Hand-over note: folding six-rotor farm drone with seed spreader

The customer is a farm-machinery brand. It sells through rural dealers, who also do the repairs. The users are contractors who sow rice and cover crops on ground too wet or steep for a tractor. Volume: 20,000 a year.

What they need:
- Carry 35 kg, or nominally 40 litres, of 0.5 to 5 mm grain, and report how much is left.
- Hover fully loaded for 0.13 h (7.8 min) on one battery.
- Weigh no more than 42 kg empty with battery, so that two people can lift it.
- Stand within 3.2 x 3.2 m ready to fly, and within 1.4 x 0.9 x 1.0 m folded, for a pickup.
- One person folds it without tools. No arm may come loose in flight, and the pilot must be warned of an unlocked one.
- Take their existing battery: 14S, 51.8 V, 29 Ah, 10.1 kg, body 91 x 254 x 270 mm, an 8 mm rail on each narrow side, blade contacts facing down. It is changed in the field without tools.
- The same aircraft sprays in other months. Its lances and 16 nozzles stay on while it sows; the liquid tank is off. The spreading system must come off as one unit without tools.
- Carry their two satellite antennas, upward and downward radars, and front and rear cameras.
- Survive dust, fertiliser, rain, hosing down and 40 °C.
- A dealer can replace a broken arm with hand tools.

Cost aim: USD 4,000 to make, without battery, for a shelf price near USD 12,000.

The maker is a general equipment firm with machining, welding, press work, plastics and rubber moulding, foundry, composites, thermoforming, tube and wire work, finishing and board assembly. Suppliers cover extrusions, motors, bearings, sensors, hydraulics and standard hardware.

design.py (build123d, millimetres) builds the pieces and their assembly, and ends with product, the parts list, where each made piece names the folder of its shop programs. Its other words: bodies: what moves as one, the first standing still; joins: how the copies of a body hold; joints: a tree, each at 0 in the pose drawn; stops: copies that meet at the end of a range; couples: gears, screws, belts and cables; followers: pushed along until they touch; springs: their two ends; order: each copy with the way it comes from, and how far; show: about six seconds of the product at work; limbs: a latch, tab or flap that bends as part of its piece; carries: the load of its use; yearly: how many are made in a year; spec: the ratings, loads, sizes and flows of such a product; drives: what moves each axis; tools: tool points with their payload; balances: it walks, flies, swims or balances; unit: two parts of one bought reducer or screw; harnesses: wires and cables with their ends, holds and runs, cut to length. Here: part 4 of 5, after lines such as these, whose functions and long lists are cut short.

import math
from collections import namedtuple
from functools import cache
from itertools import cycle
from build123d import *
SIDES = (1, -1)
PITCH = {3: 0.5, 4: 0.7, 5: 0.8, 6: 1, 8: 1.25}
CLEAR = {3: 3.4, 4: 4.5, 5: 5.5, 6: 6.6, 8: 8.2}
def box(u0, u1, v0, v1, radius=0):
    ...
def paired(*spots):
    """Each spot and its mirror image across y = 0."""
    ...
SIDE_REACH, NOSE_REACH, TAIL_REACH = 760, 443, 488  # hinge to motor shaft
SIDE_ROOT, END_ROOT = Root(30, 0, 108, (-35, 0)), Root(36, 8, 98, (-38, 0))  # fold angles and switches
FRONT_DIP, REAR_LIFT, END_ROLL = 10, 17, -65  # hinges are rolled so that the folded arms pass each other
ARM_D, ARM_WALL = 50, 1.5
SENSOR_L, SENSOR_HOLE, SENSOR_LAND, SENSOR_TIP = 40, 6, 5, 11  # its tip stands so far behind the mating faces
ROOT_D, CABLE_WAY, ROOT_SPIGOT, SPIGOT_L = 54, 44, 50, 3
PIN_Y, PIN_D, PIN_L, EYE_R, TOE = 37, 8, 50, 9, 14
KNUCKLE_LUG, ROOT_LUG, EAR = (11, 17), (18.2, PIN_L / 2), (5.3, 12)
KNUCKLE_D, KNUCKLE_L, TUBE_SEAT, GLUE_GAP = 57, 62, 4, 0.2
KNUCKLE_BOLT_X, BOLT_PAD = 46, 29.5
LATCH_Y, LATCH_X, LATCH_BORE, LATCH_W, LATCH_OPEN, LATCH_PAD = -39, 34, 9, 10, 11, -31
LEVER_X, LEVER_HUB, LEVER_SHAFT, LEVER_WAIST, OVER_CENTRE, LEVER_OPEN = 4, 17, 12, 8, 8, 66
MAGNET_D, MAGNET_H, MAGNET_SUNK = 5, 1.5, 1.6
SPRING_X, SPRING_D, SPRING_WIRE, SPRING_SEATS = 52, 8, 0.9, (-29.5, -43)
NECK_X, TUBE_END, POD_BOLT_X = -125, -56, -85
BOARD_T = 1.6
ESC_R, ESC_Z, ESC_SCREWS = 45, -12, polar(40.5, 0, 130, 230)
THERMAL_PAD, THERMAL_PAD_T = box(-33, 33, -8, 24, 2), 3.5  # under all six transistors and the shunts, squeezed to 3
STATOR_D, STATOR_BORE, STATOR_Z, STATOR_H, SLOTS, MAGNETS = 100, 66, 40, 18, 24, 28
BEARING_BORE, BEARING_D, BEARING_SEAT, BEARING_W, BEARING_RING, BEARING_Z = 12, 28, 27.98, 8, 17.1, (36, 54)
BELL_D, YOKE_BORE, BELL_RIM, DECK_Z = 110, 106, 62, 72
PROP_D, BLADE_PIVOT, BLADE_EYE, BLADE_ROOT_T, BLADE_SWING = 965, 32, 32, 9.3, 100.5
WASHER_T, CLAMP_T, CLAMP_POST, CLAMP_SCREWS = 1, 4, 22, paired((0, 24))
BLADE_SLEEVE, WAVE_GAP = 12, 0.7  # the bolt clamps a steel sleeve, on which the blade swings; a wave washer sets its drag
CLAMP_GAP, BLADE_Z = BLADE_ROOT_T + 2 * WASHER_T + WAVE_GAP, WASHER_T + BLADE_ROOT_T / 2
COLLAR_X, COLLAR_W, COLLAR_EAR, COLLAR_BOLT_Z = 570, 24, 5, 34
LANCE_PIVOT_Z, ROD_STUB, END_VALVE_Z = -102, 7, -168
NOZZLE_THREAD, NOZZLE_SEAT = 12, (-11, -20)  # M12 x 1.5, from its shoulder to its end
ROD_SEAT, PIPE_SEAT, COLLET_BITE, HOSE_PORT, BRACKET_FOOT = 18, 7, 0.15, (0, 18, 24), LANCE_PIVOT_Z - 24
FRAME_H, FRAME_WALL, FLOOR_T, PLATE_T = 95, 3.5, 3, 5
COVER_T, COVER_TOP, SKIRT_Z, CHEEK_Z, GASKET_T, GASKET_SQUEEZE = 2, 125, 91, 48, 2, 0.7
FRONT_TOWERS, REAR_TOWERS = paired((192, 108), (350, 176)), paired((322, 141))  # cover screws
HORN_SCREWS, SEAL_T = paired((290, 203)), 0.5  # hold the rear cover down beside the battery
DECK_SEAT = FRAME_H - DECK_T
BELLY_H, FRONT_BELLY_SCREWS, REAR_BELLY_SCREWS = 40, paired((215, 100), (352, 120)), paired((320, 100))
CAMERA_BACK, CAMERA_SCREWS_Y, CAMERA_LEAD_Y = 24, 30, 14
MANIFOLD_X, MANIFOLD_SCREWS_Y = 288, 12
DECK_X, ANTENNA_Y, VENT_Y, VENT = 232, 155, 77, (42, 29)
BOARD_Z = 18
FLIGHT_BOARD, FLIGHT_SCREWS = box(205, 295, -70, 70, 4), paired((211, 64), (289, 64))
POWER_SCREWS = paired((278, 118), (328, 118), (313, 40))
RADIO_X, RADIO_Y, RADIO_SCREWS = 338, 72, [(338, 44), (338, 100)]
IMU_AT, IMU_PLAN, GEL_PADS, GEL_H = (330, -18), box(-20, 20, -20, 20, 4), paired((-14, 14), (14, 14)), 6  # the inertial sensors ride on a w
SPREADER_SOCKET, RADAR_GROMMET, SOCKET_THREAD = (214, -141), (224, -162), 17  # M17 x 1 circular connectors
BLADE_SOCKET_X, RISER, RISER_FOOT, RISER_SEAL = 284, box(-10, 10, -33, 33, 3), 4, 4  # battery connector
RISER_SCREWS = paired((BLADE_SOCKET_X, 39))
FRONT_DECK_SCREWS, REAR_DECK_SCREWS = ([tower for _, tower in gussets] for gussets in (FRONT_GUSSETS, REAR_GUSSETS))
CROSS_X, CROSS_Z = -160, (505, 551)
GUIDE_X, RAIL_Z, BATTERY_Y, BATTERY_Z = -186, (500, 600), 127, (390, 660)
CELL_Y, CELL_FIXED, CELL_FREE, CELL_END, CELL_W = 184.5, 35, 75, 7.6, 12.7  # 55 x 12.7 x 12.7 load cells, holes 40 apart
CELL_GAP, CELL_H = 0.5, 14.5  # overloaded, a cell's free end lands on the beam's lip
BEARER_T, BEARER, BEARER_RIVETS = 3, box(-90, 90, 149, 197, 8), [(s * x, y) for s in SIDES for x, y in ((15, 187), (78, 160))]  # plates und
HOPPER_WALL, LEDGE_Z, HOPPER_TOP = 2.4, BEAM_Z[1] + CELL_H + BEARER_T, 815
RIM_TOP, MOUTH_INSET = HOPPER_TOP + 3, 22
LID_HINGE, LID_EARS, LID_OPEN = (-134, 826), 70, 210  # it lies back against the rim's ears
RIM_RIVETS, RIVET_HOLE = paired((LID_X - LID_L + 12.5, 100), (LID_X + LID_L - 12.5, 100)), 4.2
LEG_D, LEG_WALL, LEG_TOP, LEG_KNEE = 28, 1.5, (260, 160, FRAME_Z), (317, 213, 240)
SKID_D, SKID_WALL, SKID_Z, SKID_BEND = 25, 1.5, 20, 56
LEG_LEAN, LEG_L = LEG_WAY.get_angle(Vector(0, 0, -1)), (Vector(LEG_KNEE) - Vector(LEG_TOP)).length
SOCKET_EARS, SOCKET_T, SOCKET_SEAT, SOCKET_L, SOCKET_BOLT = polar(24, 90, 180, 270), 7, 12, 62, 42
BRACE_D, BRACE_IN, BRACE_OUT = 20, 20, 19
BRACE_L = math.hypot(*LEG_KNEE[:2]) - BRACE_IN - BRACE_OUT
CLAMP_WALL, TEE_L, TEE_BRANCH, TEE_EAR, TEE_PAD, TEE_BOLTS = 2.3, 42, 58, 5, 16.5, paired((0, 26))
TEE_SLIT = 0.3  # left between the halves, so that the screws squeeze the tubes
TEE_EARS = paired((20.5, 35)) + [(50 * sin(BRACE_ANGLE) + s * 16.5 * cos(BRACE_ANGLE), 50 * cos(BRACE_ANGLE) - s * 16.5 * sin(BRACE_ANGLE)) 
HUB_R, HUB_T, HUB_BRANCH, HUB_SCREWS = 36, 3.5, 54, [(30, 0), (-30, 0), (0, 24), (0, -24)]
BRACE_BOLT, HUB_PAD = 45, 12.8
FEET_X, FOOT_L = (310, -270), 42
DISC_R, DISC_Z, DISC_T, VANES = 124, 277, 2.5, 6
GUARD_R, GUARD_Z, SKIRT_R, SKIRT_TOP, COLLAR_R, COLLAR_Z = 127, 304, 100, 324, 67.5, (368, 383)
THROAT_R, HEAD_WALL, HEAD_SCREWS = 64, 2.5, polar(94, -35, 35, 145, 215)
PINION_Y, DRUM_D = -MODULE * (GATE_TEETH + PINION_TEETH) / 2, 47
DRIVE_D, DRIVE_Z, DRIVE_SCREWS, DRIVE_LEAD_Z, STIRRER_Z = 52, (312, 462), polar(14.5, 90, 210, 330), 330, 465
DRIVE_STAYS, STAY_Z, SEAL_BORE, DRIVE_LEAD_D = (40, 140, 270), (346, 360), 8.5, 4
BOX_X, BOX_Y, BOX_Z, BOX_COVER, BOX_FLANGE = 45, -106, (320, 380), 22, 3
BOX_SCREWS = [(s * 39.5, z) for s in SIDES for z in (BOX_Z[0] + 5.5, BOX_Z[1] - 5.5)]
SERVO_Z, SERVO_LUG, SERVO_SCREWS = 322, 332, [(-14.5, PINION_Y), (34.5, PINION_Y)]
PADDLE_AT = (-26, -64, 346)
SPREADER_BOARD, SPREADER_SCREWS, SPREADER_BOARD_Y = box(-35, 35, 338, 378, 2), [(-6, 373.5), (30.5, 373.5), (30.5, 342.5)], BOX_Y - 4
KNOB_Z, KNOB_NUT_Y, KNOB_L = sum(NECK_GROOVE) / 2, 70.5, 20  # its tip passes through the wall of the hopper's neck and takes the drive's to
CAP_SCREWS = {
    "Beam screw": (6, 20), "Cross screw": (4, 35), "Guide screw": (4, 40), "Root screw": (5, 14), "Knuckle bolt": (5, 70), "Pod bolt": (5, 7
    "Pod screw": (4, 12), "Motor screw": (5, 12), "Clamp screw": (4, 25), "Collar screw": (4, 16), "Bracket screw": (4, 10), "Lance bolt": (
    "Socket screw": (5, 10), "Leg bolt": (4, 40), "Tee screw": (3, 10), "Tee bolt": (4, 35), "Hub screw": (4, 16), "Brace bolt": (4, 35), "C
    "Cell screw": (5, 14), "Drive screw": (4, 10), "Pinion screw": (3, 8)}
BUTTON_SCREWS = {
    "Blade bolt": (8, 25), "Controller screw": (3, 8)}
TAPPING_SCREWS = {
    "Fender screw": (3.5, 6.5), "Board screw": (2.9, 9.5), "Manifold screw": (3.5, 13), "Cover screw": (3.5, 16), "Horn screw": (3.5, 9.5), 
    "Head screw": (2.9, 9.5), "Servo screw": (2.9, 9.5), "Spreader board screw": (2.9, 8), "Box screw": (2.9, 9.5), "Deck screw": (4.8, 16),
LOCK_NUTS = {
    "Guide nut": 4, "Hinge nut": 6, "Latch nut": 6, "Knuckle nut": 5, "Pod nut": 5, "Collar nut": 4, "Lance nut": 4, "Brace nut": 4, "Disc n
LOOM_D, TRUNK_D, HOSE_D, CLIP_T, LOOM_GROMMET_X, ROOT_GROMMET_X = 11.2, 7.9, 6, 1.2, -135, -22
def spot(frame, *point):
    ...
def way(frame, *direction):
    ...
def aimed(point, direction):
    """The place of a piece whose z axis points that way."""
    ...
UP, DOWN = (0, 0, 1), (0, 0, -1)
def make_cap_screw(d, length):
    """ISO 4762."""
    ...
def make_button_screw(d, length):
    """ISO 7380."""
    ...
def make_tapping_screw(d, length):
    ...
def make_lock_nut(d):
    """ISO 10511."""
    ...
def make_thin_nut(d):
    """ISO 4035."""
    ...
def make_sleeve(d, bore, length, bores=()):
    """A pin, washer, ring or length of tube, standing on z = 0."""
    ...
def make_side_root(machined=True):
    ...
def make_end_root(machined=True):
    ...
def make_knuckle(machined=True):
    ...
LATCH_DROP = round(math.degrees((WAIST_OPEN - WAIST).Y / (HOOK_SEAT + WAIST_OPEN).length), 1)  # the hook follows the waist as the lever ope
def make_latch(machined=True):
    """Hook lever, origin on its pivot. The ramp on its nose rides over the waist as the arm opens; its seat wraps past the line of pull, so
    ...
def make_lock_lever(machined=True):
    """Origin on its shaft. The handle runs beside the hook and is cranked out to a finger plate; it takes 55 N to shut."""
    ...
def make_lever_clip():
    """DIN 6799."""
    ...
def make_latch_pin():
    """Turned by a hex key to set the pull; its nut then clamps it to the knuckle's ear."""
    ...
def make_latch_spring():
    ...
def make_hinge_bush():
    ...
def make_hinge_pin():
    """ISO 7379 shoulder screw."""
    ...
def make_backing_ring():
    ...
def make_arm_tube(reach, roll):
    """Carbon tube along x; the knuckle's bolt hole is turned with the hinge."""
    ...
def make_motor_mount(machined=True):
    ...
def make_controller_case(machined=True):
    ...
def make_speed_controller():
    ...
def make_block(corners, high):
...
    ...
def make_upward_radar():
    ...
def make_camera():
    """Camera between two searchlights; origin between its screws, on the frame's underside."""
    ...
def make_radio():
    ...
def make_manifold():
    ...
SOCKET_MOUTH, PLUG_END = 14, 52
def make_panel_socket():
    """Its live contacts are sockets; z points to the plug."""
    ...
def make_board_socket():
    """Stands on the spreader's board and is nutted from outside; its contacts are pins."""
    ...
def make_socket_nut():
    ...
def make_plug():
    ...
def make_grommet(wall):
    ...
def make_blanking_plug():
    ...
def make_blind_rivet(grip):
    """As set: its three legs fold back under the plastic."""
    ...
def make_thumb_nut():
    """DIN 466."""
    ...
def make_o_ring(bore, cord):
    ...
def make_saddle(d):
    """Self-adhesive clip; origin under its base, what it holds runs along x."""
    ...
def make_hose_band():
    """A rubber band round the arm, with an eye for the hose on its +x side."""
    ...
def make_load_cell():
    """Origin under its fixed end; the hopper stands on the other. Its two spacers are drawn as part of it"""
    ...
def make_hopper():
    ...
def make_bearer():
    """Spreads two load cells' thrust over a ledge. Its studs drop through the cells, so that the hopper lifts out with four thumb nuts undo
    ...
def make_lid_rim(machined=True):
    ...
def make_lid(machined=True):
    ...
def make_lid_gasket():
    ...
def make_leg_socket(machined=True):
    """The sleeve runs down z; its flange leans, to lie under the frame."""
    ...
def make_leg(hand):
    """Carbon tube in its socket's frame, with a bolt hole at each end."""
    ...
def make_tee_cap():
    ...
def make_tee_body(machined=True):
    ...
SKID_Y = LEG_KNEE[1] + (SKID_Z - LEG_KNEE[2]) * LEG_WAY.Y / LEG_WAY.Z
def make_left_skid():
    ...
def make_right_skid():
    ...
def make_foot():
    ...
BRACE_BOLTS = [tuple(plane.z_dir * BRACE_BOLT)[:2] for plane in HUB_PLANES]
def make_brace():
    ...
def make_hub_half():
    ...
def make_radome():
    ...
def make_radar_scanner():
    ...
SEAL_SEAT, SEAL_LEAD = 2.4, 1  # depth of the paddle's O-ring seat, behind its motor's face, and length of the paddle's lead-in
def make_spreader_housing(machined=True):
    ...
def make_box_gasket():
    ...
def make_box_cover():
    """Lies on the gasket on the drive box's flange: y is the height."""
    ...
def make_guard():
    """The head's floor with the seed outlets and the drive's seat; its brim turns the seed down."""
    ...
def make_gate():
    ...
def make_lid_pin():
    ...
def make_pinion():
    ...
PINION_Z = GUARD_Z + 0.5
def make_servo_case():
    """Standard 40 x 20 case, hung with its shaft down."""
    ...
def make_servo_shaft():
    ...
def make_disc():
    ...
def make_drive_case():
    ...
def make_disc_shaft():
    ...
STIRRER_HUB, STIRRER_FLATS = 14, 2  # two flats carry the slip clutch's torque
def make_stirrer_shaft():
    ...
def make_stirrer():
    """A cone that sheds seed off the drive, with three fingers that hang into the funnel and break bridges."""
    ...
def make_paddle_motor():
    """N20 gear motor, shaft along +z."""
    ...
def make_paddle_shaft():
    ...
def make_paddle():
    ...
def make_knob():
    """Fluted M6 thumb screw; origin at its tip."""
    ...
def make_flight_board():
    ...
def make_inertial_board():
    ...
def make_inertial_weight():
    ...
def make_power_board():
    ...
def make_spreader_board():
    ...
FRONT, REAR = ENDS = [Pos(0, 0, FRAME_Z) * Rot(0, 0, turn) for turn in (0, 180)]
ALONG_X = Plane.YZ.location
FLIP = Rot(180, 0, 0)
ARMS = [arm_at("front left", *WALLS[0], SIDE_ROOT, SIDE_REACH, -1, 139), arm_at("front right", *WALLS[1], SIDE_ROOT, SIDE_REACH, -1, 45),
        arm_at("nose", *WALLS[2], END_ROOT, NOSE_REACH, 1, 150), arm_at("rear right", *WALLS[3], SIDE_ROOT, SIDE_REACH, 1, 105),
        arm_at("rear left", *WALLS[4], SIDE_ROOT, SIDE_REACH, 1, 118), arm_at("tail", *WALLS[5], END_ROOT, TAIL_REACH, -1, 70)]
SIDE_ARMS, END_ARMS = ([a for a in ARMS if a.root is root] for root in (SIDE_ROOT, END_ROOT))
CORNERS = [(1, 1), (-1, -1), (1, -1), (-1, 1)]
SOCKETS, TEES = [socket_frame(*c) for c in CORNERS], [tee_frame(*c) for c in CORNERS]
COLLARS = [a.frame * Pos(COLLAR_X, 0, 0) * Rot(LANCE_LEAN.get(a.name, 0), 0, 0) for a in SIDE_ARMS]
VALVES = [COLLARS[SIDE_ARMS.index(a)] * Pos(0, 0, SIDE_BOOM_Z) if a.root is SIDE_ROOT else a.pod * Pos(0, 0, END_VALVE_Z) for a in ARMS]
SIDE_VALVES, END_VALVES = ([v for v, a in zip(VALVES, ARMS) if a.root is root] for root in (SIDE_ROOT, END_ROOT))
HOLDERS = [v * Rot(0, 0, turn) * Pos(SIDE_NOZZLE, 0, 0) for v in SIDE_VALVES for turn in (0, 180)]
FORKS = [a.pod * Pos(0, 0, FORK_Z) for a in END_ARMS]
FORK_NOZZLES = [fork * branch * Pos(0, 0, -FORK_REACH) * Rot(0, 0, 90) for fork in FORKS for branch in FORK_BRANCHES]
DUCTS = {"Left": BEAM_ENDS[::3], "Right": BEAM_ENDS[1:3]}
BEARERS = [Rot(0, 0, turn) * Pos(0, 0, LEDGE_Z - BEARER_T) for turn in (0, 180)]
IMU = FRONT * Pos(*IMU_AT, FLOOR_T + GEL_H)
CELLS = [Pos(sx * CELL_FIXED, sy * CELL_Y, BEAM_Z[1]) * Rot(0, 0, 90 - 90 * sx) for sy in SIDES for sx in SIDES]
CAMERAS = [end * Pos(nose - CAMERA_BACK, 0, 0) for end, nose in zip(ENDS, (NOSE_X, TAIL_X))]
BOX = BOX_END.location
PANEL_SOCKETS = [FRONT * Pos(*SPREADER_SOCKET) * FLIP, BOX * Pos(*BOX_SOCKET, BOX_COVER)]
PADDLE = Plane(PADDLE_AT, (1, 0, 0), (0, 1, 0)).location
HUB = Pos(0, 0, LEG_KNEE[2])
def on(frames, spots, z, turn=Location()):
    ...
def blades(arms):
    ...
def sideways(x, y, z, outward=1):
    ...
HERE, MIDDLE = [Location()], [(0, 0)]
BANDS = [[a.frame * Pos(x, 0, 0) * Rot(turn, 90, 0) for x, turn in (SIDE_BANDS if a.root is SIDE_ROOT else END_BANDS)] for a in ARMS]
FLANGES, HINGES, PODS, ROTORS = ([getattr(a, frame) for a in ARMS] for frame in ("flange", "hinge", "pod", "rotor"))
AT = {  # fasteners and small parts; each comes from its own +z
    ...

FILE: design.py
    "Leg bolt": [s * Pos(18.97, 0, -SOCKET_BOLT) * ALONG_X for s in SOCKETS],
    "Tee screw": on(TEES, TEE_EARS, TEE_SLIT + TEE_EAR),
    "Tee bolt": on(TEES, TEE_BOLTS, TEE_SLIT + TEE_PAD),
    "Hub screw": on([HUB], HUB_SCREWS, HUB_T),
    "Brace bolt": on([HUB], BRACE_BOLTS, HUB_PAD),
    "Deck screw": on([FRONT], FRONT_DECK_SCREWS, FRAME_H) + on([REAR], REAR_DECK_SCREWS, FRAME_H),
    "Riser screw": on([REAR], RISER_SCREWS, BOARD_Z + BOARD_T + RISER_FOOT),

    "Board screw": on([FRONT], FLIGHT_SCREWS + RADIO_SCREWS, BOARD_Z + BOARD_T) + on([REAR], POWER_SCREWS, BOARD_Z + BOARD_T),
    "Camera screw": on(CAMERAS, paired((0, CAMERA_SCREWS_Y)), FLOOR_T),
    "Manifold screw": on(ENDS, paired((MANIFOLD_X, MANIFOLD_SCREWS_Y)), -3, FLIP),
    "Deck nut": on([FRONT], DECK_STUDS, COVER_TOP - COVER_T, FLIP),
    "Cover screw": on([FRONT], FRONT_TOWERS, DECK_SEAT - FLOOR_T, FLIP) + on([REAR], REAR_TOWERS, DECK_SEAT - FLOOR_T, FLIP),
    "Sealing washer": on([REAR], HORN_SCREWS, FRAME_H + COVER_T),
    "Horn screw": on([REAR], HORN_SCREWS, FRAME_H + COVER_T + SEAL_T),
    "Belly screw": on([FRONT], FRONT_BELLY_SCREWS, -COVER_T, FLIP) + on([REAR], REAR_BELLY_SCREWS, -COVER_T, FLIP),
    "Panel socket": PANEL_SOCKETS[:1],
    "Coupler": PANEL_SOCKETS[1:],
    "Socket nut": [PANEL_SOCKETS[0] * Pos(0, 0, -FLOOR_T) * FLIP, PANEL_SOCKETS[1]],
    "Cell screw": on(CELLS, MIDDLE, -3, FLIP),
    "Hopper stud": on(CELLS, [(CELL_FREE - CELL_FIXED, 0)], CELL_H + BEARER_T, FLIP),
    "Hopper nut": on(CELLS, [(CELL_FREE - CELL_FIXED, 0)], CELL_GAP, FLIP),
    "Bearer rivet": on(BEARERS, BEARER_RIVETS, 0, FLIP),
    "Rim rivet": on(HERE, RIM_RIVETS, RIM_TOP),
    "Lid pin": sideways(LID_HINGE[0], LID_EARS - 6, LID_HINGE[1:]),
    "Head screw": on(HERE, HEAD_SCREWS, GUARD_Z + 9),
    "Drive screw": on(HERE, DRIVE_SCREWS, DRIVE_Z[0] - 3, FLIP),
    "Servo screw": on(HERE, SERVO_SCREWS, SERVO_LUG - 2.5, FLIP),
    "Pinion screw": on(HERE, [(0, PINION_Y)], PINION_Z + 4.5, FLIP),
    "Disc nut": on(HERE, MIDDLE, DISC_Z, FLIP),
    "Stirrer nut": on(HERE, MIDDLE, STIRRER_Z + STIRRER_HUB),
    "Spreader board screw": on([BOX], SPREADER_SCREWS, BOX_Y - SPREADER_BOARD_Y + BOARD_T),
    "Box screw": on([BOX], BOX_SCREWS, 10),
    "Lock knob": [aimed((0, KNOB_NUT_Y + 3.2 - KNOB_L, KNOB_Z), (0, 1, 0))],
}
for nut, bolt, grip in (("Hinge nut", "Hinge pin", PIN_L + 0.1), ("Knuckle nut", "Knuckle bolt", 2 * BOLT_PAD), ("Pod nut", "Pod bolt", 2 * BOLT_PAD),
                        ("Collar nut", "Collar screw", 2 * COLLAR_EAR), ("Lance nut", "Lance bolt", 2 * CHEEK), ("Latch nut", "Latch pin", EAR[1] + 0.03), ("Brace nut", "Brace bolt", 2 * HUB_PAD)):
    AT[nut] = on(AT[bolt], MIDDLE, -grip, FLIP)


def each(piece, places):
    return [place * piece for place in places]


if __name__ == "__main__":
    assembly = Compound(children=[
        FRONT * make_front_frame(),  # Front frame-1
        REAR * make_rear_frame(),  # Rear frame-1
        Location() * make_left_beam(),  # Left beam-1
        Location() * make_right_beam(),  # Right beam-1
        Pos(CROSS_X, 0, sum(CROSS_Z) / 2) * make_cross_member(),  # Cross member-1
        *each(make_beam_plate(), AT["Beam plate"]),  # Beam plate
        *each(make_battery_guide(), AT["Battery guide"]),  # Battery guide
        *each(make_arm_keeper(), [Pos(GUIDE_X, 0, 0) * Rot(0, 0, turn) for turn in (0, 180)]),  # Arm keeper
        *each(make_fender(), [Rot(0, 0, turn) * FENDER_KNEE.location for turn in (0, 180)]),  # Fender
        FRONT * make_front_cover(),  # Front cover-1
        REAR * make_rear_cover(),  # Rear cover-1
        FRONT * Pos(0, 0, FRAME_H) * make_front_gasket(),  # Front gasket-1
        REAR * Pos(0, 0, FRAME_H) * make_rear_gasket(),  # Rear gasket-1
        FRONT * Pos(0, 0, DECK_SEAT) * make_front_deck(),  # Front deck-1
        REAR * Pos(0, 0, DECK_SEAT) * make_rear_deck(),  # Rear deck-1
        FRONT * make_front_belly(),  # Front belly-1
        REAR * make_rear_belly(),  # Rear belly-1
        *each(make_vent_grille(), on([FRONT], paired((DECK_X, VENT_Y)), COVER_TOP)),  # Vent grille
        *each(make_block(box(-35, 35, -22, 22, 2), 0.4), on([FRONT], paired((DECK_X, VENT_Y)), COVER_TOP, FLIP)),  # Vent membrane
        *each(make_rtk_antenna(), on([FRONT], DECK_STUDS[:2], COVER_TOP)),  # RTK antenna
        FRONT * Pos(DECK_X, 0, COVER_TOP) * make_upward_radar(),  # Upward radar-1
        *each(make_camera(), CAMERAS),  # Camera
        *each(make_manifold(), on(ENDS, [(MANIFOLD_X, 0)], 0)),  # Manifold
        FRONT * Pos(0, 0, BOARD_Z) * make_flight_board(),  # Flight board-1
        FRONT * Pos(RADIO_X, RADIO_Y, BOARD_Z) * make_radio(),  # Radio-1
        *each(make_sleeve(8, 0, GEL_H), on([IMU], GEL_PADS, -GEL_H)),  # Gel pad
        IMU * make_inertial_weight(),  # Inertial weight-1
        IMU * Pos(0, 0, PLATE_T) * make_inertial_board(),  # Inertial board-1
        FRONT * Pos(*RADAR_GROMMET) * make_grommet(FLOOR_T),  # Grommet-1
        *each(make_grommet(FRAME_WALL), AT["Lead grommet"]),  # Lead grommet
        *each(make_blanking_plug(), AT["Blanking plug"]),  # Blanking plug
        REAR * Pos(0, 0, BOARD_Z) * make_power_board(),  # Power board-1
        REAR * Pos(BLADE_SOCKET_X, 0, BOARD_Z + BOARD_T) * make_blade_socket(),  # Battery socket-1
        REAR * Pos(BLADE_SOCKET_X, 0, COVER_TOP) * make_socket_seal(),  # Socket seal-1
        *each(make_left_duct_grommet(), DUCTS["Left"]),  # Left duct grommet
        *each(make_right_duct_grommet(), DUCTS["Right"]),  # Right duct grommet
        *each(make_sleeve(CABLE_WAY + 2, LOOM_D, 8), AT["Root grommet"]),  # Root grommet
        *each(make_saddle(LOOM_D), AT["Loom saddle"]),  # Loom saddle
        *each(make_saddle(HOSE_D), AT["Hose saddle"]),  # Hose saddle
        *each(make_hose_band(), sum(BANDS, [])),  # Hose band
        *each(make_sleeve(ARM_D - 2 * ARM_WALL, LOOM_D, 8), on(PODS, [(LOOM_GROMMET_X - 4, 0)], 0, ALONG_X)),  # Loom grommet
        Location() * make_battery(),  # Battery-1
        *each(make_side_root(), [a.hinge for a in SIDE_ARMS]),  # Side root
        *each(make_end_root(), [a.hinge for a in END_ARMS]),  # End root
        *each(make_backing_ring(), on(FLANGES, MIDDLE, -FRAME_WALL - PLATE_T)),  # Backing ring
        *each(make_sleeve(5, 0, SENSOR_L), AT["Latch sensor"]),  # Latch sensor
        *each(make_thin_nut(5), AT["Sensor nut"]),  # Sensor nut
        *each(make_knuckle(), HINGES),  # Knuckle
        *each(make_hinge_bush(), AT["Hinge bush"]),  # Hinge bush
        *each(make_hinge_pin(), AT["Hinge pin"]),  # Hinge pin
        *each(make_latch(), on(HINGES, [(LATCH_X, LATCH_Y)], 0)),  # Latch
        *each(make_sleeve(MAGNET_D, 0, MAGNET_H), AT["Latch magnet"]),  # Latch magnet
        *each(make_lock_lever(), AT["Lock lever"]),  # Lock lever
        *each(make_lever_clip(), AT["Lever clip"]),  # Lever clip
        *each(make_latch_pin(), AT["Latch pin"]),  # Latch pin
        *each(make_latch_spring(), AT["Latch spring"]),  # Latch spring
        ARMS[0].frame * make_arm_tube(SIDE_REACH, ARMS[0].roll),  # Front left tube-1
        ARMS[1].frame * make_arm_tube(SIDE_REACH, ARMS[1].roll),  # Front right tube-1
        ARMS[2].frame * make_arm_tube(NOSE_REACH, END_ROLL),  # Nose tube-1
        ARMS[3].frame * make_arm_tube(SIDE_REACH, ARMS[3].roll),  # Rear right tube-1
        ARMS[4].frame * make_arm_tube(SIDE_REACH, ARMS[4].roll),  # Rear left tube-1
        ARMS[5].frame * make_arm_tube(TAIL_REACH, END_ROLL),  # Tail tube-1
        *each(make_motor_mount(), PODS),  # Motor mount
        *each(make_controller_case(), PODS),  # Controller case
        *each(make_speed_controller(), on(PODS, MIDDLE, ESC_Z)),  # Speed controller
        *each(make_block(THERMAL_PAD, THERMAL_PAD_T), on(PODS, MIDDLE, ESC_Z - THERMAL_PAD_T)),  # Thermal pad
        *each(make_motor_base(), PODS),  # Motor base
        *each(make_stator(), on(PODS, MIDDLE, STATOR_Z)),  # Stator
        *each(make_sleeve(BEARING_D, BEARING_RING + 0.1, BEARING_W), [p * Pos(0, 0, z) for p in PODS for z in BEARING_Z]),  # Bearing outer
        *each(make_sleeve(BEARING_RING, BEARING_BORE, BEARING_W), [p * Pos(0, 0, z) for p in PODS for z in BEARING_Z]),  # Bearing inner
        *each(make_sleeve(16, BEARING_BORE + 0.1, BEARING_Z[1] - BEARING_Z[0] - BEARING_W), on(PODS, MIDDLE, BEARING_Z[0] + BEARING_W)),  # Bearing spacer
        *each(make_motor_bell(), ROTORS),  # Motor bell
        *each(make_magnet_ring(), ROTORS),  # Magnet ring
        *each(make_motor_shaft(), ROTORS),  # Motor shaft
        *each(make_thin_nut(10), AT["Shaft nut"]),  # Shaft nut
        *each(make_blade_clamp(), on(ROTORS, MIDDLE, DECK_Z)),  # Blade clamp
        *each(make_sleeve(BLADE_SLEEVE, CLEAR[8], CLAMP_GAP), AT["Blade sleeve"]),  # Blade sleeve
        *each(make_sleeve(30, BLADE_SLEEVE + 0.4, WASHER_T), AT["Blade washer"]),  # Blade washer
        *each(make_sleeve(24, 13, 0.5), AT["Wave washer"]),  # Wave washer
        *each(make_left_blade(), blades([a for a in ARMS if a.hand > 0])),  # Left blade
        *each(make_right_blade(), blades([a for a in ARMS if a.hand < 0])),  # Right blade
        *each(make_lance_collar(), COLLARS),  # Lance collar
        *each(make_lance_bracket(), [a.pod for a in END_ARMS]),  # Lance bracket
        *each(make_side_rod(), on(SIDE_VALVES, MIDDLE, ROD_SEAT)),  # Side rod
        *each(make_end_rod(), on(END_VALVES, MIDDLE, ROD_SEAT)),  # End rod
        *each(make_boom_valve(), SIDE_VALVES),  # Boom valve
        *each(make_fork_valve(), END_VALVES),  # Fork valve
        *each(make_boom_pipe(), AT["Boom pipe"]),  # Boom pipe
        *each(make_fork_pipe(), AT["Fork pipe"]),  # Fork pipe
        *each(make_nozzle_holder(), HOLDERS),  # Nozzle holder
        *each(make_fork_junction(), FORKS),  # Fork junction
        *each(make_fork_leg(), AT["Fork leg"]),  # Fork leg
        *each(make_nozzle_adapter(), FORK_NOZZLES),  # Nozzle adapter
        *each(make_nozzle(), HOLDERS + SIDE_VALVES + FORK_NOZZLES),  # Nozzle
        *each(make_leg_socket(), SOCKETS),  # Leg socket
        *each(make_leg(1), SOCKETS[:2]),  # Left-hand leg
        *each(make_leg(-1), SOCKETS[2:]),  # Right-hand leg
        *each(make_tee_body(), TEES),  # Tee body
        *each(make_tee_cap(), on(TEES, MIDDLE, TEE_SLIT)),  # Tee cap
        Location() * make_left_skid(),  # Left skid-1
        Location() * make_right_skid(),  # Right skid-1
        *each(make_foot(), [Pos(x, s * SKID_Y, SKID_Z) * ALONG_X for s in SIDES for x in FEET_X]),  # Foot
        *each(make_brace(), [HUB * Plane((0, 0, 0), UP, (sx * LEG_KNEE[0], sy * LEG_KNEE[1], 0)).offset(BRACE_IN).location for sx, sy in CORNERS]),  # Brace
        *each(make_hub_half(), [HUB * FLIP, HUB]),  # Hub half
        Location() * make_radome(),  # Radome-1
        Location() * make_radar_scanner(),  # Radar scanner-1
        Location() * make_hopper(),  # Hopper-1
        *each(make_load_cell(), CELLS),  # Load cell
        *each(make_bearer(), BEARERS),  # Bearer
        *each(make_blind_rivet(BEARER_T + HOPPER_WALL), AT["Bearer rivet"]),  # Bearer rivet
        *each(make_sleeve(5, 0, 25), AT["Hopper stud"]),  # Hopper stud
        *each(make_thumb_nut(), AT["Hopper nut"]),  # Hopper nut
        *each(make_blind_rivet(RIM_TOP - HOPPER_TOP + HOPPER_WALL), AT["Rim rivet"]),  # Rim rivet
        Location() * make_lid_rim(),  # Lid rim-1
        Pos(0, 0, RIM_TOP) * make_lid_gasket(),  # Lid gasket-1
        Location() * make_lid(),  # Lid-1
        *each(make_lid_pin(), AT["Lid pin"]),  # Lid pin
        Location() * make_spreader_housing(),  # Spreader housing-1
        *each(make_knob(), AT["Lock knob"]),  # Lock knob
        Plane((0, KNOB_NUT_Y, KNOB_Z), UP, (0, -1, 0)).location * make_thin_nut(6),  # Knob nut-1
        BOX * make_box_cover(),  # Box cover-1
        BOX * Pos(0, 0, BOX_FLANGE) * make_box_gasket(),  # Box gasket-1
        BOX * Pos(0, 0, BOX_Y - SPREADER_BOARD_Y) * make_spreader_board(),  # Spreader board-1
        PANEL_SOCKETS[0] * make_panel_socket(),  # Panel socket-1
        PANEL_SOCKETS[1] * make_board_socket(),  # Board socket-1
        PANEL_SOCKETS[0] * make_plug(),  # Plug-1
        PANEL_SOCKETS[1] * make_plug(),  # Coupler-1
        *each(make_socket_nut(), AT["Socket nut"]),  # Socket nut
        *each(make_thin_nut(16), AT["Deck nut"]),  # Deck nut
        Location() * make_guard(),  # Guard-1
        Pos(0, 0, GUARD_Z) * make_gate(),  # Gate-1
        Pos(0, PINION_Y, PINION_Z) * make_pinion(),  # Pinion-1
        Pos(0, PINION_Y, 0) * make_servo_case(),  # Servo case-1
        Pos(0, PINION_Y, 0) * make_servo_shaft(),  # Servo shaft-1
        Location() * make_drive_case(),  # Drive case-1
        Location() * make_disc_shaft(),  # Disc shaft-1
        Location() * make_stirrer_shaft(),  # Stirrer shaft-1
        Pos(0, 0, DISC_Z) * make_disc(),  # Disc-1
        Pos(0, 0, STIRRER_Z) * make_stirrer(),  # Stirrer-1
        PADDLE * make_paddle_motor(),  # Paddle motor-1
        PADDLE * make_paddle_shaft(),  # Paddle shaft-1
        PADDLE * make_paddle(),  # Paddle-1
        PADDLE * Pos(0, 0, SEAL_SEAT - 0.8) * make_o_ring(6, 1.5),  # Paddle seal-1
        aimed((*PADDLE_AT[:2], DRIVE_LEAD_Z), (0, 1, 0)) * make_sleeve(SEAL_BORE + 0.7, DRIVE_LEAD_D, 6),  # Lead bush-1
        *each(make_cap_screw(*CAP_SCREWS["Beam screw"]), AT["Beam screw"]),  # Beam screw
        *each(make_cap_screw(*CAP_SCREWS["Cross screw"]), AT["Cross screw"]),  # Cross screw
        *each(make_cap_screw(*CAP_SCREWS["Guide screw"]), AT["Guide screw"]),  # Guide screw
        *each(make_cap_screw(*CAP_SCREWS["Root screw"]), AT["Root screw"]),  # Root screw
        *each(make_cap_screw(*CAP_SCREWS["Knuckle bolt"]), AT["Knuckle bolt"]),  # Knuckle bolt
        *each(make_cap_screw(*CAP_SCREWS["Pod bolt"]), AT["Pod bolt"]),  # Pod bolt
        *each(make_cap_screw(*CAP_SCREWS["Pod screw"]), AT["Pod screw"]),  # Pod screw
        *each(make_cap_screw(*CAP_SCREWS["Motor screw"]), AT["Motor screw"]),  # Motor screw
        *each(make_cap_screw(*CAP_SCREWS["Clamp screw"]), AT["Clamp screw"]),  # Clamp screw
        *each(make_cap_screw(*CAP_SCREWS["Collar screw"]), AT["Collar screw"]),  # Collar screw
        *each(make_cap_screw(*CAP_SCREWS["Bracket screw"]), AT["Bracket screw"]),  # Bracket screw
        *each(make_cap_screw(*CAP_SCREWS["Lance bolt"]), AT["Lance bolt"]),  # Lance bolt
        *each(make_cap_screw(*CAP_SCREWS["Socket screw"]), AT["Socket screw"]),  # Socket screw
        *each(make_cap_screw(*CAP_SCREWS["Leg bolt"]), AT["Leg bolt"]),  # Leg bolt
        *each(make_cap_screw(*CAP_SCREWS["Tee screw"]), AT["Tee screw"]),  # Tee screw
        *each(make_cap_screw(*CAP_SCREWS["Tee bolt"]), AT["Tee bolt"]),  # Tee bolt
        *each(make_cap_screw(*CAP_SCREWS["Hub screw"]), AT["Hub screw"]),  # Hub screw
        *each(make_cap_screw(*CAP_SCREWS["Camera screw"]), AT["Camera screw"]),  # Camera screw
        *each(make_cap_screw(*CAP_SCREWS["Cell screw"]), AT["Cell screw"]),  # Cell screw
        *each(make_cap_screw(*CAP_SCREWS["Brace bolt"]), AT["Brace bolt"]),  # Brace bolt
        *each(make_cap_screw(*CAP_SCREWS["Drive screw"]), AT["Drive screw"]),  # Drive screw
        *each(make_cap_screw(*CAP_SCREWS["Pinion screw"]), AT["Pinion screw"]),  # Pinion screw
        *each(make_button_screw(*BUTTON_SCREWS["Blade bolt"]), AT["Blade bolt"]),  # Blade bolt
        *each(make_button_screw(*BUTTON_SCREWS["Controller screw"]), AT["Controller screw"]),  # Controller screw
        *each(make_tapping_screw(*TAPPING_SCREWS["Fender screw"]), AT["Fender screw"]),  # Fender screw
        *each(make_tapping_screw(*TAPPING_SCREWS["Board screw"]), AT["Board screw"]),  # Board screw
        *each(make_tapping_screw(*TAPPING_SCREWS["Manifold screw"]), AT["Manifold screw"]),  # Manifold screw
        *each(make_tapping_screw(*TAPPING_SCREWS["Cover screw"]), AT["Cover screw"]),  # Cover screw
        *each(make_tapping_screw(*TAPPING_SCREWS["Horn screw"]), AT["Horn screw"]),  # Horn screw
        *each(make_sleeve(7, 3.5, SEAL_T), AT["Sealing washer"]),  # Sealing washer
        *each(make_tapping_screw(*TAPPING_SCREWS["Belly screw"]), AT["Belly screw"]),  # Belly screw
        *each(make_tapping_screw(*TAPPING_SCREWS["Head screw"]), AT["Head screw"]),  # Head screw
        *each(make_tapping_screw(*TAPPING_SCREWS["Servo screw"]), AT["Servo screw"]),  # Servo screw
        *each(make_tapping_screw(*TAPPING_SCREWS["Spreader board screw"]), AT["Spreader board screw"]),  # Spreader board screw
        *each(make_tapping_screw(*TAPPING_SCREWS["Box screw"]), AT["Box screw"]),  # Box screw
        *each(make_tapping_screw(*TAPPING_SCREWS["Deck screw"]), AT["Deck screw"]),  # Deck screw
        *each(make_tapping_screw(*TAPPING_SCREWS["Riser screw"]), AT["Riser screw"]),  # Riser screw
        *each(make_lock_nut(LOCK_NUTS["Guide nut"]), AT["Guide nut"]),  # Guide nut
        *each(make_lock_nut(LOCK_NUTS["Hinge nut"]), AT["Hinge nut"]),  # Hinge nut
        *each(make_lock_nut(LOCK_NUTS["Knuckle nut"]), AT["Knuckle nut"]),  # Knuckle nut
        *each(make_lock_nut(LOCK_NUTS["Pod nut"]), AT["Pod nut"]),  # Pod nut
        *each(make_lock_nut(LOCK_NUTS["Collar nut"]), AT["Collar nut"]),  # Collar nut
        *each(make_lock_nut(LOCK_NUTS["Lance nut"]), AT["Lance nut"]),  # Lance nut
        *each(make_lock_nut(LOCK_NUTS["Latch nut"]), AT["Latch nut"]),  # Latch nut
        *each(make_lock_nut(LOCK_NUTS["Brace nut"]), AT["Brace nut"]),  # Brace nut
        *each(make_lock_nut(LOCK_NUTS["Disc nut"]), AT["Disc nut"]),  # Disc nut
        *each(make_lock_nut(LOCK_NUTS["Stirrer nut"]), AT["Stirrer nut"]),  # Stirrer nut
    ])

# ---------------------------------------------------------------- pieces

NYLON, CASTING, PROFILE, SHELL, STEEL = "PA6-GF30", "aluminium A380", "aluminium 6063-T6", "PC-ABS", "steel DC01"
BLACK, PAINT, ANODISED, GREY, CARBON = "#1c1d20 plastic", "#222428 paint", "black anodised aluminium", "#c3cad4 plastic", "#2b2c2e plastic"
MADE = [
    (NYLON, BLACK, "Front frame, Rear frame, Battery guide, Arm keeper, Lance collar, Lance bracket, Spreader housing, Box cover, Guard, Disc, Stirrer, Lid rim"),
    (NYLON, "#35363c plastic", "Left blade, Right blade"),
    (SHELL, GREY, "Front cover, Rear cover"), (SHELL, "#77797a plastic", "Front belly, Rear belly"), (SHELL, "#20242e plastic", "Vent grille"), (SHELL, "#8d8b96 plastic", "Lid"),
    ("PA6", "#3a3b40 plastic", "Pinion, Paddle"), ("acetal (POM)", "#d8d8d0 plastic", "Gate"), ("PP", "#111111 plastic", "Fender"), ("HDPE", "#efedea plastic", "Hopper"),
    (CASTING, PAINT, "Side root, End root, Knuckle, Motor mount, Controller case, Motor base, Motor bell, Leg socket, Tee body, Tee cap, Hub half"),
    (CASTING, "#565e6c paint", "Blade clamp"), ("stainless steel 420", "blackened steel", "Latch, Lock lever"),
    (PROFILE, ANODISED, "Left beam, Right beam, Cross member"), (PROFILE, PAINT, "Side rod, End rod, Boom pipe, Fork pipe, Fork leg"), ("aluminium 6061-T6", PAINT, "Left skid, Right skid"),
    (STEEL, "zinc steel", "Beam plate, Backing ring, Inertial weight"), ("aluminium 5052-H32", "aluminium", "Front deck, Rear deck"), ("aluminium 5052-H32", ANODISED, "Bearer"),
    ("stainless steel 304", "stainless steel", "Motor shaft, Latch pin, Latch spring"),
    ("foam", "black foam", "Front gasket, Rear gasket, Lid gasket, Box gasket"), ("rubber EPDM", "#6f7070 rubber", "Foot"), ("rubber EPDM", "black rubber", "Hose band, Socket seal, Left duct grommet, Right duct grommet"),
    ("FR4", "green plastic", "Speed controller, Flight board, Inertial board, Power board, Spreader board")]


def thread(d, start, end, male=False, pitch=None):
    return {"male": male, "d": d, "pitch": pitch or PITCH[d], "from": start, "to": end}


def tapped(d, spots, z0, z1):
    return [thread(d, (x, y, z0), (x, y, z1)) for x, y in spots]


def stud(d, z0, z1, pitch=None):
    return [thread(d, (0, 0, z0), (0, 0, z1), True, pitch)]


def bought(name, finish, material, grams, threads=()):
    return {"bought": name, "finish": finish, "material": material, "grams": grams, **({"threads": threads} if threads else {})}


def carbon_tube(d, wall, length, use):
    return bought(f"roll-wrapped 3K carbon tube {d} x {wall} x {length:.0f}, {use}", CARBON, "carbon fibre", round(math.pi * (d - wall) * wall * length * 1.55e-3))


MOTOR_KIT = "frameless outrunner motor kit 100 x 18, 24 slots, 28 poles, 77 rpm/V, 60 V 3600 W"
DRIVE_UNIT = "sealed brushless gear motor 52 x 150, 60 V 250 W, 1300 rpm, with built-in driver, and a 25:1 planetary reducer with 5 N m slip clutch on its double-flat rear shaft"
SERVO, PADDLE_MOTOR, RADAR = "waterproof servo 6 V 1.5 N m, 180 degrees", "micro gear motor 6 V 0.5 W, 30 rpm", "24 GHz radar on its own scan motor 15 V 12 W"
CIRCULAR = "8 poles, 63 V, 3.6 A a contact, IP67"
PIECES = {
    **{name: {"folder": name.lower().replace(" ", "_"), "material": material, "finish": finish} for material, finish, names in MADE for name in names.split(", ")},
    **{name: {"bought": f"{standard}{d}x{length}"} for standard, table in (("ISO4762 M", CAP_SCREWS), ("ISO7380 M", BUTTON_SCREWS), ("TAPPING ", TAPPING_SCREWS)) for name, (d, length) in table.items()},
    **{name: {"bought": f"ISO10511 M{d}"} for name, d in LOCK_NUTS.items()},
    **{f"{a.name.capitalize()} tube": carbon_tube(ARM_D, ARM_WALL, a.reach + TUBE_END - TUBE_SEAT, f"drilled for the {a.name} arm") for a in ARMS},
    **{f"{hand}-hand leg": carbon_tube(LEG_D, LEG_WALL, LEG_L - SOCKET_SEAT, f"drilled {hand.lower()}-hand") for hand in ("Left", "Right")},
    "Brace": carbon_tube(BRACE_D, 1, BRACE_L, "drilled at one end"),
    "Sensor nut": {"bought": "ISO4035 M5"}, "Knob nut": {"bought": "ISO4035 M6"}, "Shaft nut": {"bought": "ISO4035 M10x0.75"}, "Deck nut": {"bought": "ISO4035 M16x1.5"}, "Socket nut": {"bought": "ISO4035 M16x1.5"},
    "Lever clip": {"bought": "DIN6799 9"}, "Wave washer": {"bought": "DIN137 M12"}, "Hopper stud": {"bought": "STUD M5x25"}, "Hopper nut": {"bought": "DIN466 M5"}, "Paddle seal": {"bought": "ORING 6x1.5"},
    **dict.fromkeys(("Bearer rivet", "Rim rivet"), {**bought("load-spreading blind rivet 4 x 18, for plastics", "aluminium", "aluminium 5052-H32", 0.6), "set": True}),
    "Blade sleeve": bought("ground spacer sleeve for M8, 12 x 12", "stainless steel", "stainless steel 304", 5.7),
    "Gel pad": bought("self-adhesive silicone gel damper 8 x 6", "#6f8fb0 rubber", "silicone", 0.3),
    "Lid pin": bought("straight-knurled pin 3 x 12", "stainless steel", "stainless steel 304", 0.7),
    "Latch magnet": bought("disc magnet N42 5 x 1.5", "chrome", "mild steel S235", 0.2),
    "Bearing spacer": bought("ground bearing spacer 12 x 16 x 10", "stainless steel", "stainless steel 304", 7),
    "Sealing washer": bought("nylon sealing washer 3.5 x 7 x 0.5", BLACK, "PA6", 0.02),

    "Bearing outer": {"bought": "BEARING 6001"}, "Bearing inner": {"bought": "BEARING 6001"},
    "Hinge pin": bought("ISO 7379 shoulder screw 8 x 50, M6, 12.9", "zinc steel", "alloy steel 42CrMo4", 27, stud(6, -PIN_L, -PIN_L - 11)),
    "Hinge bush": bought("flanged polymer plain bush 8 x 10 x 6.5, 80 MPa", "#55575a plastic", NYLON, 0.4),
    "Blade washer": bought("nylon friction washer 12.4 x 30 x 1", "#d8d8d0 plastic", "PA6", 0.7),
    "Latch sensor": bought("Hall switch M5 x 40, 4.5 to 24 V, 5 mT, with lead", "stainless steel", "stainless steel 304", 6, stud(5, 0, SENSOR_L)),
    "Thermal pad": bought("thermal gap pad 66 x 32 x 3.5, 6 W/mK", "#6f8fb0 rubber", "silicone", 19),
    "Stator": bought(MOTOR_KIT, "copper", "copper", 365), "Magnet ring": bought(MOTOR_KIT, PAINT, "mild steel S235", 135),
    "Fork valve": bought("anti-drip diaphragm valve with strainer and push-in ports 6, 10", BLACK, "PP", 40),
    "Boom valve": bought("anti-drip diaphragm valve with push-in ports 6, 10, 10 and nozzle seat", BLACK, "PP", 30, stud(NOZZLE_THREAD, *NOZZLE_SEAT, 1.5)),
    "Nozzle holder": bought("push-in nozzle elbow 10", BLACK, "PP", 9, stud(NOZZLE_THREAD, *NOZZLE_SEAT, 1.5)),
    "Nozzle adapter": bought("straight push-in nozzle adapter 10", BLACK, "PP", 4, stud(NOZZLE_THREAD, *NOZZLE_SEAT, 1.5)),
    "Fork junction": bought("push-in Y connector 10", BLACK, "PP", 10),
    "Nozzle": bought("flat-fan nozzle 110-01 in winged cap", "#b5482a plastic", "acetal (POM)", 5, [thread(NOZZLE_THREAD, (0, 0, -11), (0, 0, -21), pitch=1.5)]),
    "Manifold": bought("push-in manifold, four ports 6", BLACK, "PP", 25),
    "Vent membrane": bought("self-adhesive polyester vent membrane 70 x 44", BLACK, "PET", 1),
    "RTK antenna": bought("helical RTK antenna with M16 stud and lead", "#6c7f8a plastic", "ASA", 45, stud(16, 0, -12, 1.5)),
    "Upward radar": bought("24 GHz upward radar 15 V 4 W, with M16 stud and lead", "#d5d9de plastic", "PC", 85, stud(16, 0, -12, 1.5)),
    "Camera": bought("720p camera with two searchlights 15 V 8 W", BLACK, "aluminium A380", 110, tapped(3, paired((0, CAMERA_SCREWS_Y)), 0, -8)),
    "Radio": bought("2.4 and 5.8 GHz control and video link module 15 V 6 W, with built-in aerials", PAINT, "aluminium A380", 70),
    "Blanking plug": bought("sealing blanking plug 12 for a 3.5 wall", "black rubber", "rubber EPDM", 0.9),
    "Loom saddle": bought("self-adhesive cable clip 11", BLACK, "PA6", 1), "Hose saddle": bought("self-adhesive cable clip 6", BLACK, "PA6", 0.6),
    "Loom grommet": bought("slit tube grommet 47 x 11", "black rubber", "rubber EPDM", 10), "Root grommet": bought("slit tube grommet 46 x 11", "black rubber", "rubber EPDM", 10),
    "Lead grommet": bought("slit grommet 5 x 10 for a 3.5 wall", "black rubber", "rubber EPDM", 1), "Lead bush": bought("cable sealing bush 4.4 x 9.2 x 6", "black rubber", "rubber EPDM", 0.4),
    "Grommet": bought("grommet 5 x 10 for a 3 wall", "black rubber", "rubber EPDM", 1),
    "Battery": bought("flight battery 14S lithium polymer 51.8 V 29 Ah, with switch, fuse, protection and thermistor", "#5d6b7a plastic", "PC", 10100),
    "Battery socket": bought("ten-blade battery connector 60 V 300 A on its riser", BLACK, "PBT-GF30", 210),
    "Radome": bought(RADAR, "#3b3f46 plastic", "PC", 260, tapped(4, HUB_SCREWS, LEG_KNEE[2] - HUB_T, LEG_KNEE[2] - HUB_T - 11)), "Radar scanner": bought(RADAR, "green plastic", "FR4", 90),
    "Load cell": bought("beam load cell 50 kg, 55 x 12.7 x 12.7, with spacers and lead", "aluminium", "aluminium 6061-T6", 28, tapped(5, MIDDLE, 0, 13)),
    "Panel socket": bought(f"M17 panel socket, {CIRCULAR}, with leads", BLACK, "PA6", 24, stud(SOCKET_THREAD, 0, -12, 1) + stud(SOCKET_THREAD, 4, SOCKET_MOUTH, 1)),
    "Board socket": bought(f"M17 board receptacle with pins, {CIRCULAR}", BLACK, "PA6", 22, stud(SOCKET_THREAD, -COVER_T, SOCKET_MOUTH, 1)),
    **{name: bought(f"M17 cable {kind}, {CIRCULAR}", BLACK, "PA6", 28, [thread(SOCKET_THREAD, (0, 0, 6), (0, 0, SOCKET_MOUTH), pitch=1)])
       for name, kind in (("Plug", "plug with pins"), ("Coupler", "coupler with sockets"))},
    "Socket nut": bought("slotted ring nut M17 x 1", BLACK, "PA6", 1.3, [thread(SOCKET_THREAD, (0, 0, 0), (0, 0, 5), pitch=1)]),
    "Lock knob": bought("fluted thumb screw M6 x 20, steel stud", BLACK, "PA6", 12, stud(6, 0, KNOB_L)),
    "Servo case": bought(SERVO, BLACK, "PA6", 55), "Servo shaft": bought(SERVO, "brass", "brass C360", 5, tapped(3, MIDDLE, PINION_Z + 7, PINION_Z + 14)),
    "Drive case": bought(DRIVE_UNIT, "aluminium", "aluminium 6061-T6", 970, tapped(4, DRIVE_SCREWS, DRIVE_Z[0], DRIVE_Z[0] + 9)),
    "Disc shaft": bought(DRIVE_UNIT, "stainless steel", "stainless steel 304", 100, stud(6, DISC_Z + 1.5, DISC_Z - 9)),
    "Stirrer shaft": bought(DRIVE_UNIT, "stainless steel", "stainless steel 304", 30, stud(6, STIRRER_Z + STIRRER_HUB - 1.5, STIRRER_Z + STIRRER_HUB + 9)),
    "Paddle motor": bought(PADDLE_MOTOR, "zinc steel", STEEL, 9), "Paddle shaft": bought(PADDLE_MOTOR, "stainless steel", "stainless steel 304", 1),
}

# ---------------------------------------------------------------- bodies, joints and order of assembly

bodies, joins, joints, stops, springs, drives, limbs = {"airframe": []}, [], [], [], [], [], []


def some(piece, k=0, count=1):
    """The copies that belong to the k-th of several like sub-assemblies."""
    return [f"{piece}-{k * count + n + 1}" for n in range(count)]


def put(copies, direction=None, travel=60, **more):
    step = {"put": [copies] if isinstance(copies, str) else copies, **more}
    return {**step, "from": [round(v, 6) for v in direction], "travel": travel} if direction else step


def fit(piece, k=0, count=None, travel=None):
    """Steps for fasteners, each along its own axis; those that lie parallel share a step."""
    length = {**CAP_SCREWS, **BUTTON_SCREWS, **TAPPING_SCREWS}.get(piece, (0, 12))[1]
    steps = {}
    for copy in some(piece, k, count or len(AT[piece])):
        steps.setdefault(tuple(round(v, 5) for v in way(AT[piece][int(copy.rpartition("-")[2]) - 1], *UP)), []).append(copy)
    return [put(copies, direction, travel or length + 2) for direction, copies in steps.items()]


def group(name, steps, *way_in, **more):
    return [{"group": name, "steps": steps}, put("@" + name, *way_in, **more)]


def used(steps):
    return [copy for step in steps for copy in (used(step["steps"]) if "group" in step else step["put"]) if copy[0] != "@"]


def hinge(name, parent, at, axis, copies, **more):
    bodies[name] = copies
    joints.append({"name": name, "type": "hinge", "on": parent, "moves": name, "at": at, "axis": axis, **more})


def lance_steps(k, a):
    """Rod and valve, then a boom with three nozzles or a fork with two."""
    side = a.root is SIDE_ROOT
    n = (SIDE_ARMS if side else END_ARMS).index(a)
    rod, valve, down = some("Side rod" if side else "End rod", n)[0], some("Boom valve" if side else "Fork valve", n)[0], way(VALVES[k], *DOWN)
    steps = [put(rod), put(valve, down, 30)]
    joins.append([rod, valve, "press"])
    if side:
        for s, pipe, holder in zip(SIDES, some("Boom pipe", n, 2), some("Nozzle holder", n, 2)):
            steps += [put(pipe, way(a.frame, s, 0, 0), 20), put(holder, way(a.frame, s, 0, 0), 20)]
            joins.extend([[pipe, valve, "press"], [pipe, holder, "press"]])
        return n, rod, steps + [put(some("Nozzle", n, 2) + some("Nozzle", len(HOLDERS) + n), down, 15)]
    stem, junction = f"Fork pipe-{n + 1}", f"Fork junction-{n + 1}"
    steps += [put(stem, down, 20), put(junction, down, 20)]
    joins.extend([[stem, valve, "press"], [stem, junction, "press"]])
    for m in (2 * n, 2 * n + 1):
        leg, adapter, along = f"Fork leg-{m + 1}", f"Nozzle adapter-{m + 1}", way(FORK_NOZZLES[m], *DOWN)
        steps += [put(leg, along, 20), put(adapter, along, 20), put(some("Nozzle", len(HOLDERS + SIDE_VALVES) + m), along, 15)]
        joins.extend([[leg, junction, "press"], [leg, adapter, "press"]])
    return n, rod, steps


def arm_steps(k, a):
    """Builds one arm, and lists its bodies, joints and drive."""
    one = lambda piece: f"{piece}-{k + 1}"
    up, down, out, inward, aside = (way(a.frame, *v) for v in (UP, DOWN, (1, 0, 0), (-1, 0, 0), (0, 1, 0)))
    arm, rotor, latch, lever, tube = f"{a.name} arm", f"{a.name} rotor", f"{a.name} latch", f"{a.name} lock lever", f"{a.name.capitalize()} tube-1"
    outer, inner, washers = some("Bearing outer", k, 2), some("Bearing inner", k, 2), some("Blade washer", k, 4)
    pair = some("Left blade" if a.hand > 0 else "Right blade", [b for b in ARMS if b.hand == a.hand].index(a), 2)
    n, rod, lance = lance_steps(k, a)
    root = some("Side root" if a.root is SIDE_ROOT else "End root", n)[0]
    bell = [put(one("Motor bell")), put(one("Motor shaft"), up), put(one("Magnet ring"), down)]
    motor = [put(one("Motor base")), put([outer[0], inner[0]], down, 30), put(one("Bearing spacer"), up, 30), put([outer[1], inner[1]], up, 30), put(one("Stator"), up, 40),
             *group(f"{a.name} bell", bell, up), *fit("Shaft nut", k, 1)]
    steps = [*motor, put(one("Motor mount"), down), *fit("Motor screw", k, 4, 45), put(one("Speed controller"), down), *fit("Controller screw", k, 3),
             *group(f"{a.name} tube", [put(tube), put(one("Loom grommet"), out, 100)], down),
             put(one("Thermal pad"), down), put(one("Controller case"), down), *fit("Pod screw", k, 4), *fit("Pod bolt", k, 1), *fit("Pod nut", k, 1)]
    if a.root is SIDE_ROOT:
        collar = f"Lance collar-{n + 1}"
        steps += [put(collar, inward, COLLAR_X + 30), *fit("Collar screw", n, 1), *fit("Collar nut", n, 1), *group(f"{a.name} spray lance", lance, way(VALVES[k], *DOWN), 40)]
        joins.extend([[collar, tube, "clamp"], [rod, collar, "glue"]])
    else:
        steps += [put(f"Lance bracket-{n + 1}", down), *fit("Bracket screw", n, 2), *group(f"{a.name} spray lance", lance, down), *fit("Lance bolt", n, 1), *fit("Lance nut", n, 1)]
    bands = [f"Hose band-{sum(map(len, BANDS[:k])) + m + 1}" for m in range(len(BANDS[k]))]
    joins.extend([[soft, tube, "press"] for soft in [*bands, one("Loom grommet")]])
    steps += [*[put(band, inward, COLLAR_X) for band in bands[::-1]], put(one("Knuckle"), inward, 80), *fit("Knuckle bolt", k, 1), *fit("Knuckle nut", k, 1), *fit("Hinge bush", k, 2)]
    propeller = [put(some("Blade sleeve", k, 2), up, 10), put(washers[::2], up, 15), put(pair, up, 30), put(washers[1::2], up, 10), put(some("Wave washer", k, 2), up, 10),
                 put(one("Blade clamp"), up, 30), *fit("Clamp screw", k, 2), *fit("Blade bolt", k, 2)]
    turning = used(bell) + inner + [one("Bearing spacer"), one("Shaft nut")] + [c for c in used(propeller) if c not in pair]
    apart = turning + (used(lance) if a.root is END_ROOT else [])
    joins.extend([[tube, one("Knuckle"), "glue"], [one("Stator"), one("Motor base"), "glue"], [one("Magnet ring"), one("Motor bell"), "glue"],
                  [one("Motor shaft"), one("Motor bell"), "press"], [one("Root grommet"), root, "press"],
                  [one("Thermal pad"), one("Speed controller"), "glue"], [tube, one("Motor mount"), "glue"], [one("Latch magnet"), one("Latch"), "glue"],
                  *[[ring, one("Motor base"), "press"] for ring in outer], *[[bush, one("Knuckle"), "press"] for bush in some("Hinge bush", k, 2)]])
    pin = way(a.hinge, *UP)
    hinge(arm, "airframe", spot(a.hinge, 0, PIN_Y, 0), pin, [c for c in used(steps) if c not in apart] + [one("Latch pin"), one("Latch nut"), one("Latch spring")],
          range=[0, a.root.fold], after=before_folding(a), holds_by=[one("Latch"), one("Lock lever")])
    hinge(lever, "airframe", spot(a.hinge, LEVER_X, LATCH_Y, 0), way(a.hinge, *DOWN), [one("Lock lever"), one("Lever clip")], range=[0, LEVER_OPEN], holds_by=[one("Latch"), one("Lock lever")])
    hinge(latch, arm, spot(a.hinge, LATCH_X, LATCH_Y, 0), pin, [one("Latch"), one("Latch magnet")], range=[-LATCH_DROP, LATCH_OPEN], after={lever: LEVER_OPEN})
    hinge(rotor, arm, spot(a.pod, 0, 0, BEARING_Z[1]), up, turning)
    for s, blade, washer, letter in zip(SIDES, pair, washers[1::2], "AB"):
        name = f"{a.name} blade {letter}"
        hinge(name, rotor, spot(a.rotor, s * BLADE_PIVOT, 0, DECK_Z + BLADE_Z), up, [blade], range=[-BLADE_SWING, BLADE_SWING], holds_by=[washer, blade])
        stops.extend({"joint": name, "at": end * BLADE_SWING, "between": [blade, one("Blade clamp")]} for end in SIDES)
    if a.root is END_ROOT:
        name, bracket = f"{a.name} lance", f"Lance bracket-{n + 1}"
        hinge(name, arm, spot(a.pod, 0, 0, LANCE_PIVOT_Z), aside, used(lance), range=[0, 90], holds_by=[bracket, rod])
        stops.extend({"joint": name, "at": end, "between": [rod, bracket]} for end in (0, 90))
    stops.extend([{"joint": arm, "at": 0, "between": [one("Knuckle"), root]}, {"joint": arm, "at": a.root.fold, "between": [one("Knuckle"), root]},
                  {"joint": lever, "at": 0, "between": [one("Lock lever"), one("Knuckle")]}, {"joint": lever, "at": LEVER_OPEN, "between": [one("Lock lever"), root]},
                  {"joint": latch, "at": -LATCH_DROP, "between": [one("Latch"), one("Lock lever")]}, {"joint": latch, "at": LATCH_OPEN, "between": [one("Latch"), one("Knuckle")]}])
    springs.append({"copy": one("Latch spring"), "from": [arm, spot(a.hinge, SPRING_X, SPRING_SEATS[0], 0)], "to": [latch, spot(a.hinge, SPRING_X, SPRING_SEATS[1], 0)]})
    drives.append({"joint": rotor, "by": [one("Stator"), one("Magnet ring")], "rated": 7.4, "peak": 8.6, "speed": 23900})  # at 60 A and 70 A; the speed is that without load
    away = way(a.hinge, 0, -1, 0)
    locking = [put(root), *fit("Root grommet", k, 1, 30), *fit("Lock lever", k, 1, 32), put(one("Lever clip"), out, 20)]
    return ([*group(f"{a.name} root", locking, way(a.flange, *UP)), put(one("Backing ring"), path=[way(a.flange, 0, 0, -1), (0, 0, 110)]), *fit("Root screw", k, 4, 40)],
            [put(one("Latch sensor"), way(a.flange, *DOWN), 32), *fit("Sensor nut", k, 1, 14)],
            [*group(f"{a.name} arm assembly", steps, path=[way(a.hinge, 20, 0, 0), way(a.hinge, 30, 40, 0)]), *fit("Hinge pin", k, 1, 65), *fit("Hinge nut", k, 1), put(one("Latch spring"), away, 20),
             *group(f"{a.name} hook", [put(one("Latch")), *fit("Latch magnet", k, 1)], path=[way(a.hinge, -0.7, -1, 0), way(a.hinge, 0, -7, 0), way(a.hinge, 40, -20, 0)]),
             *fit("Latch pin", k, 1, 35), *fit("Latch nut", k, 1)],
            propeller)


def before_folding(a):
    """The blades are laid together and turned out of the way, the lever is opened and the hook pressed."""
    x, y, _ = way(a.pod.inverse() * a.rotor, 1, 0, 0)
    pointing = STOWED_BLADES[a.name]
    return {f"{a.name} blade A": 90, f"{a.name} blade B": -90, f"{a.name} rotor": round(pointing - 90 - math.degrees(math.atan2(y, x))),
            **({f"{a.name} lance": 90} if a.root is END_ROOT else {}), f"{a.name} lock lever": LEVER_OPEN, f"{a.name} latch": LATCH_OPEN}


STOWED_BLADES = {"front left": -110, "front right": 110, "nose": -165, "rear right": -174, "rear left": 174, "tail": -165}  # from the arm's outward direction
ROOT_STEPS, SENSOR_STEPS, ARM_STEPS, PROPELLER_STEPS = (sum(stage, []) for stage in zip(*[arm_steps(k, a) for k, a in enumerate(ARMS)]))
for rear, front in ((ARMS[3], ARMS[1]), (ARMS[4], ARMS[0])):  # a rear arm folds over the front one
    next(j for j in joints if j["name"] == f"{rear.name} arm")["after"].update({**before_folding(front), f"{front.name} arm": front.root.fold})

FRAMES, SKIDS, LEGS = ("Front frame-1", "Rear frame-1"), ("Left skid-1", "Right skid-1"), some("Left-hand leg", 0, 2) + some("Right-hand leg", 0, 2)
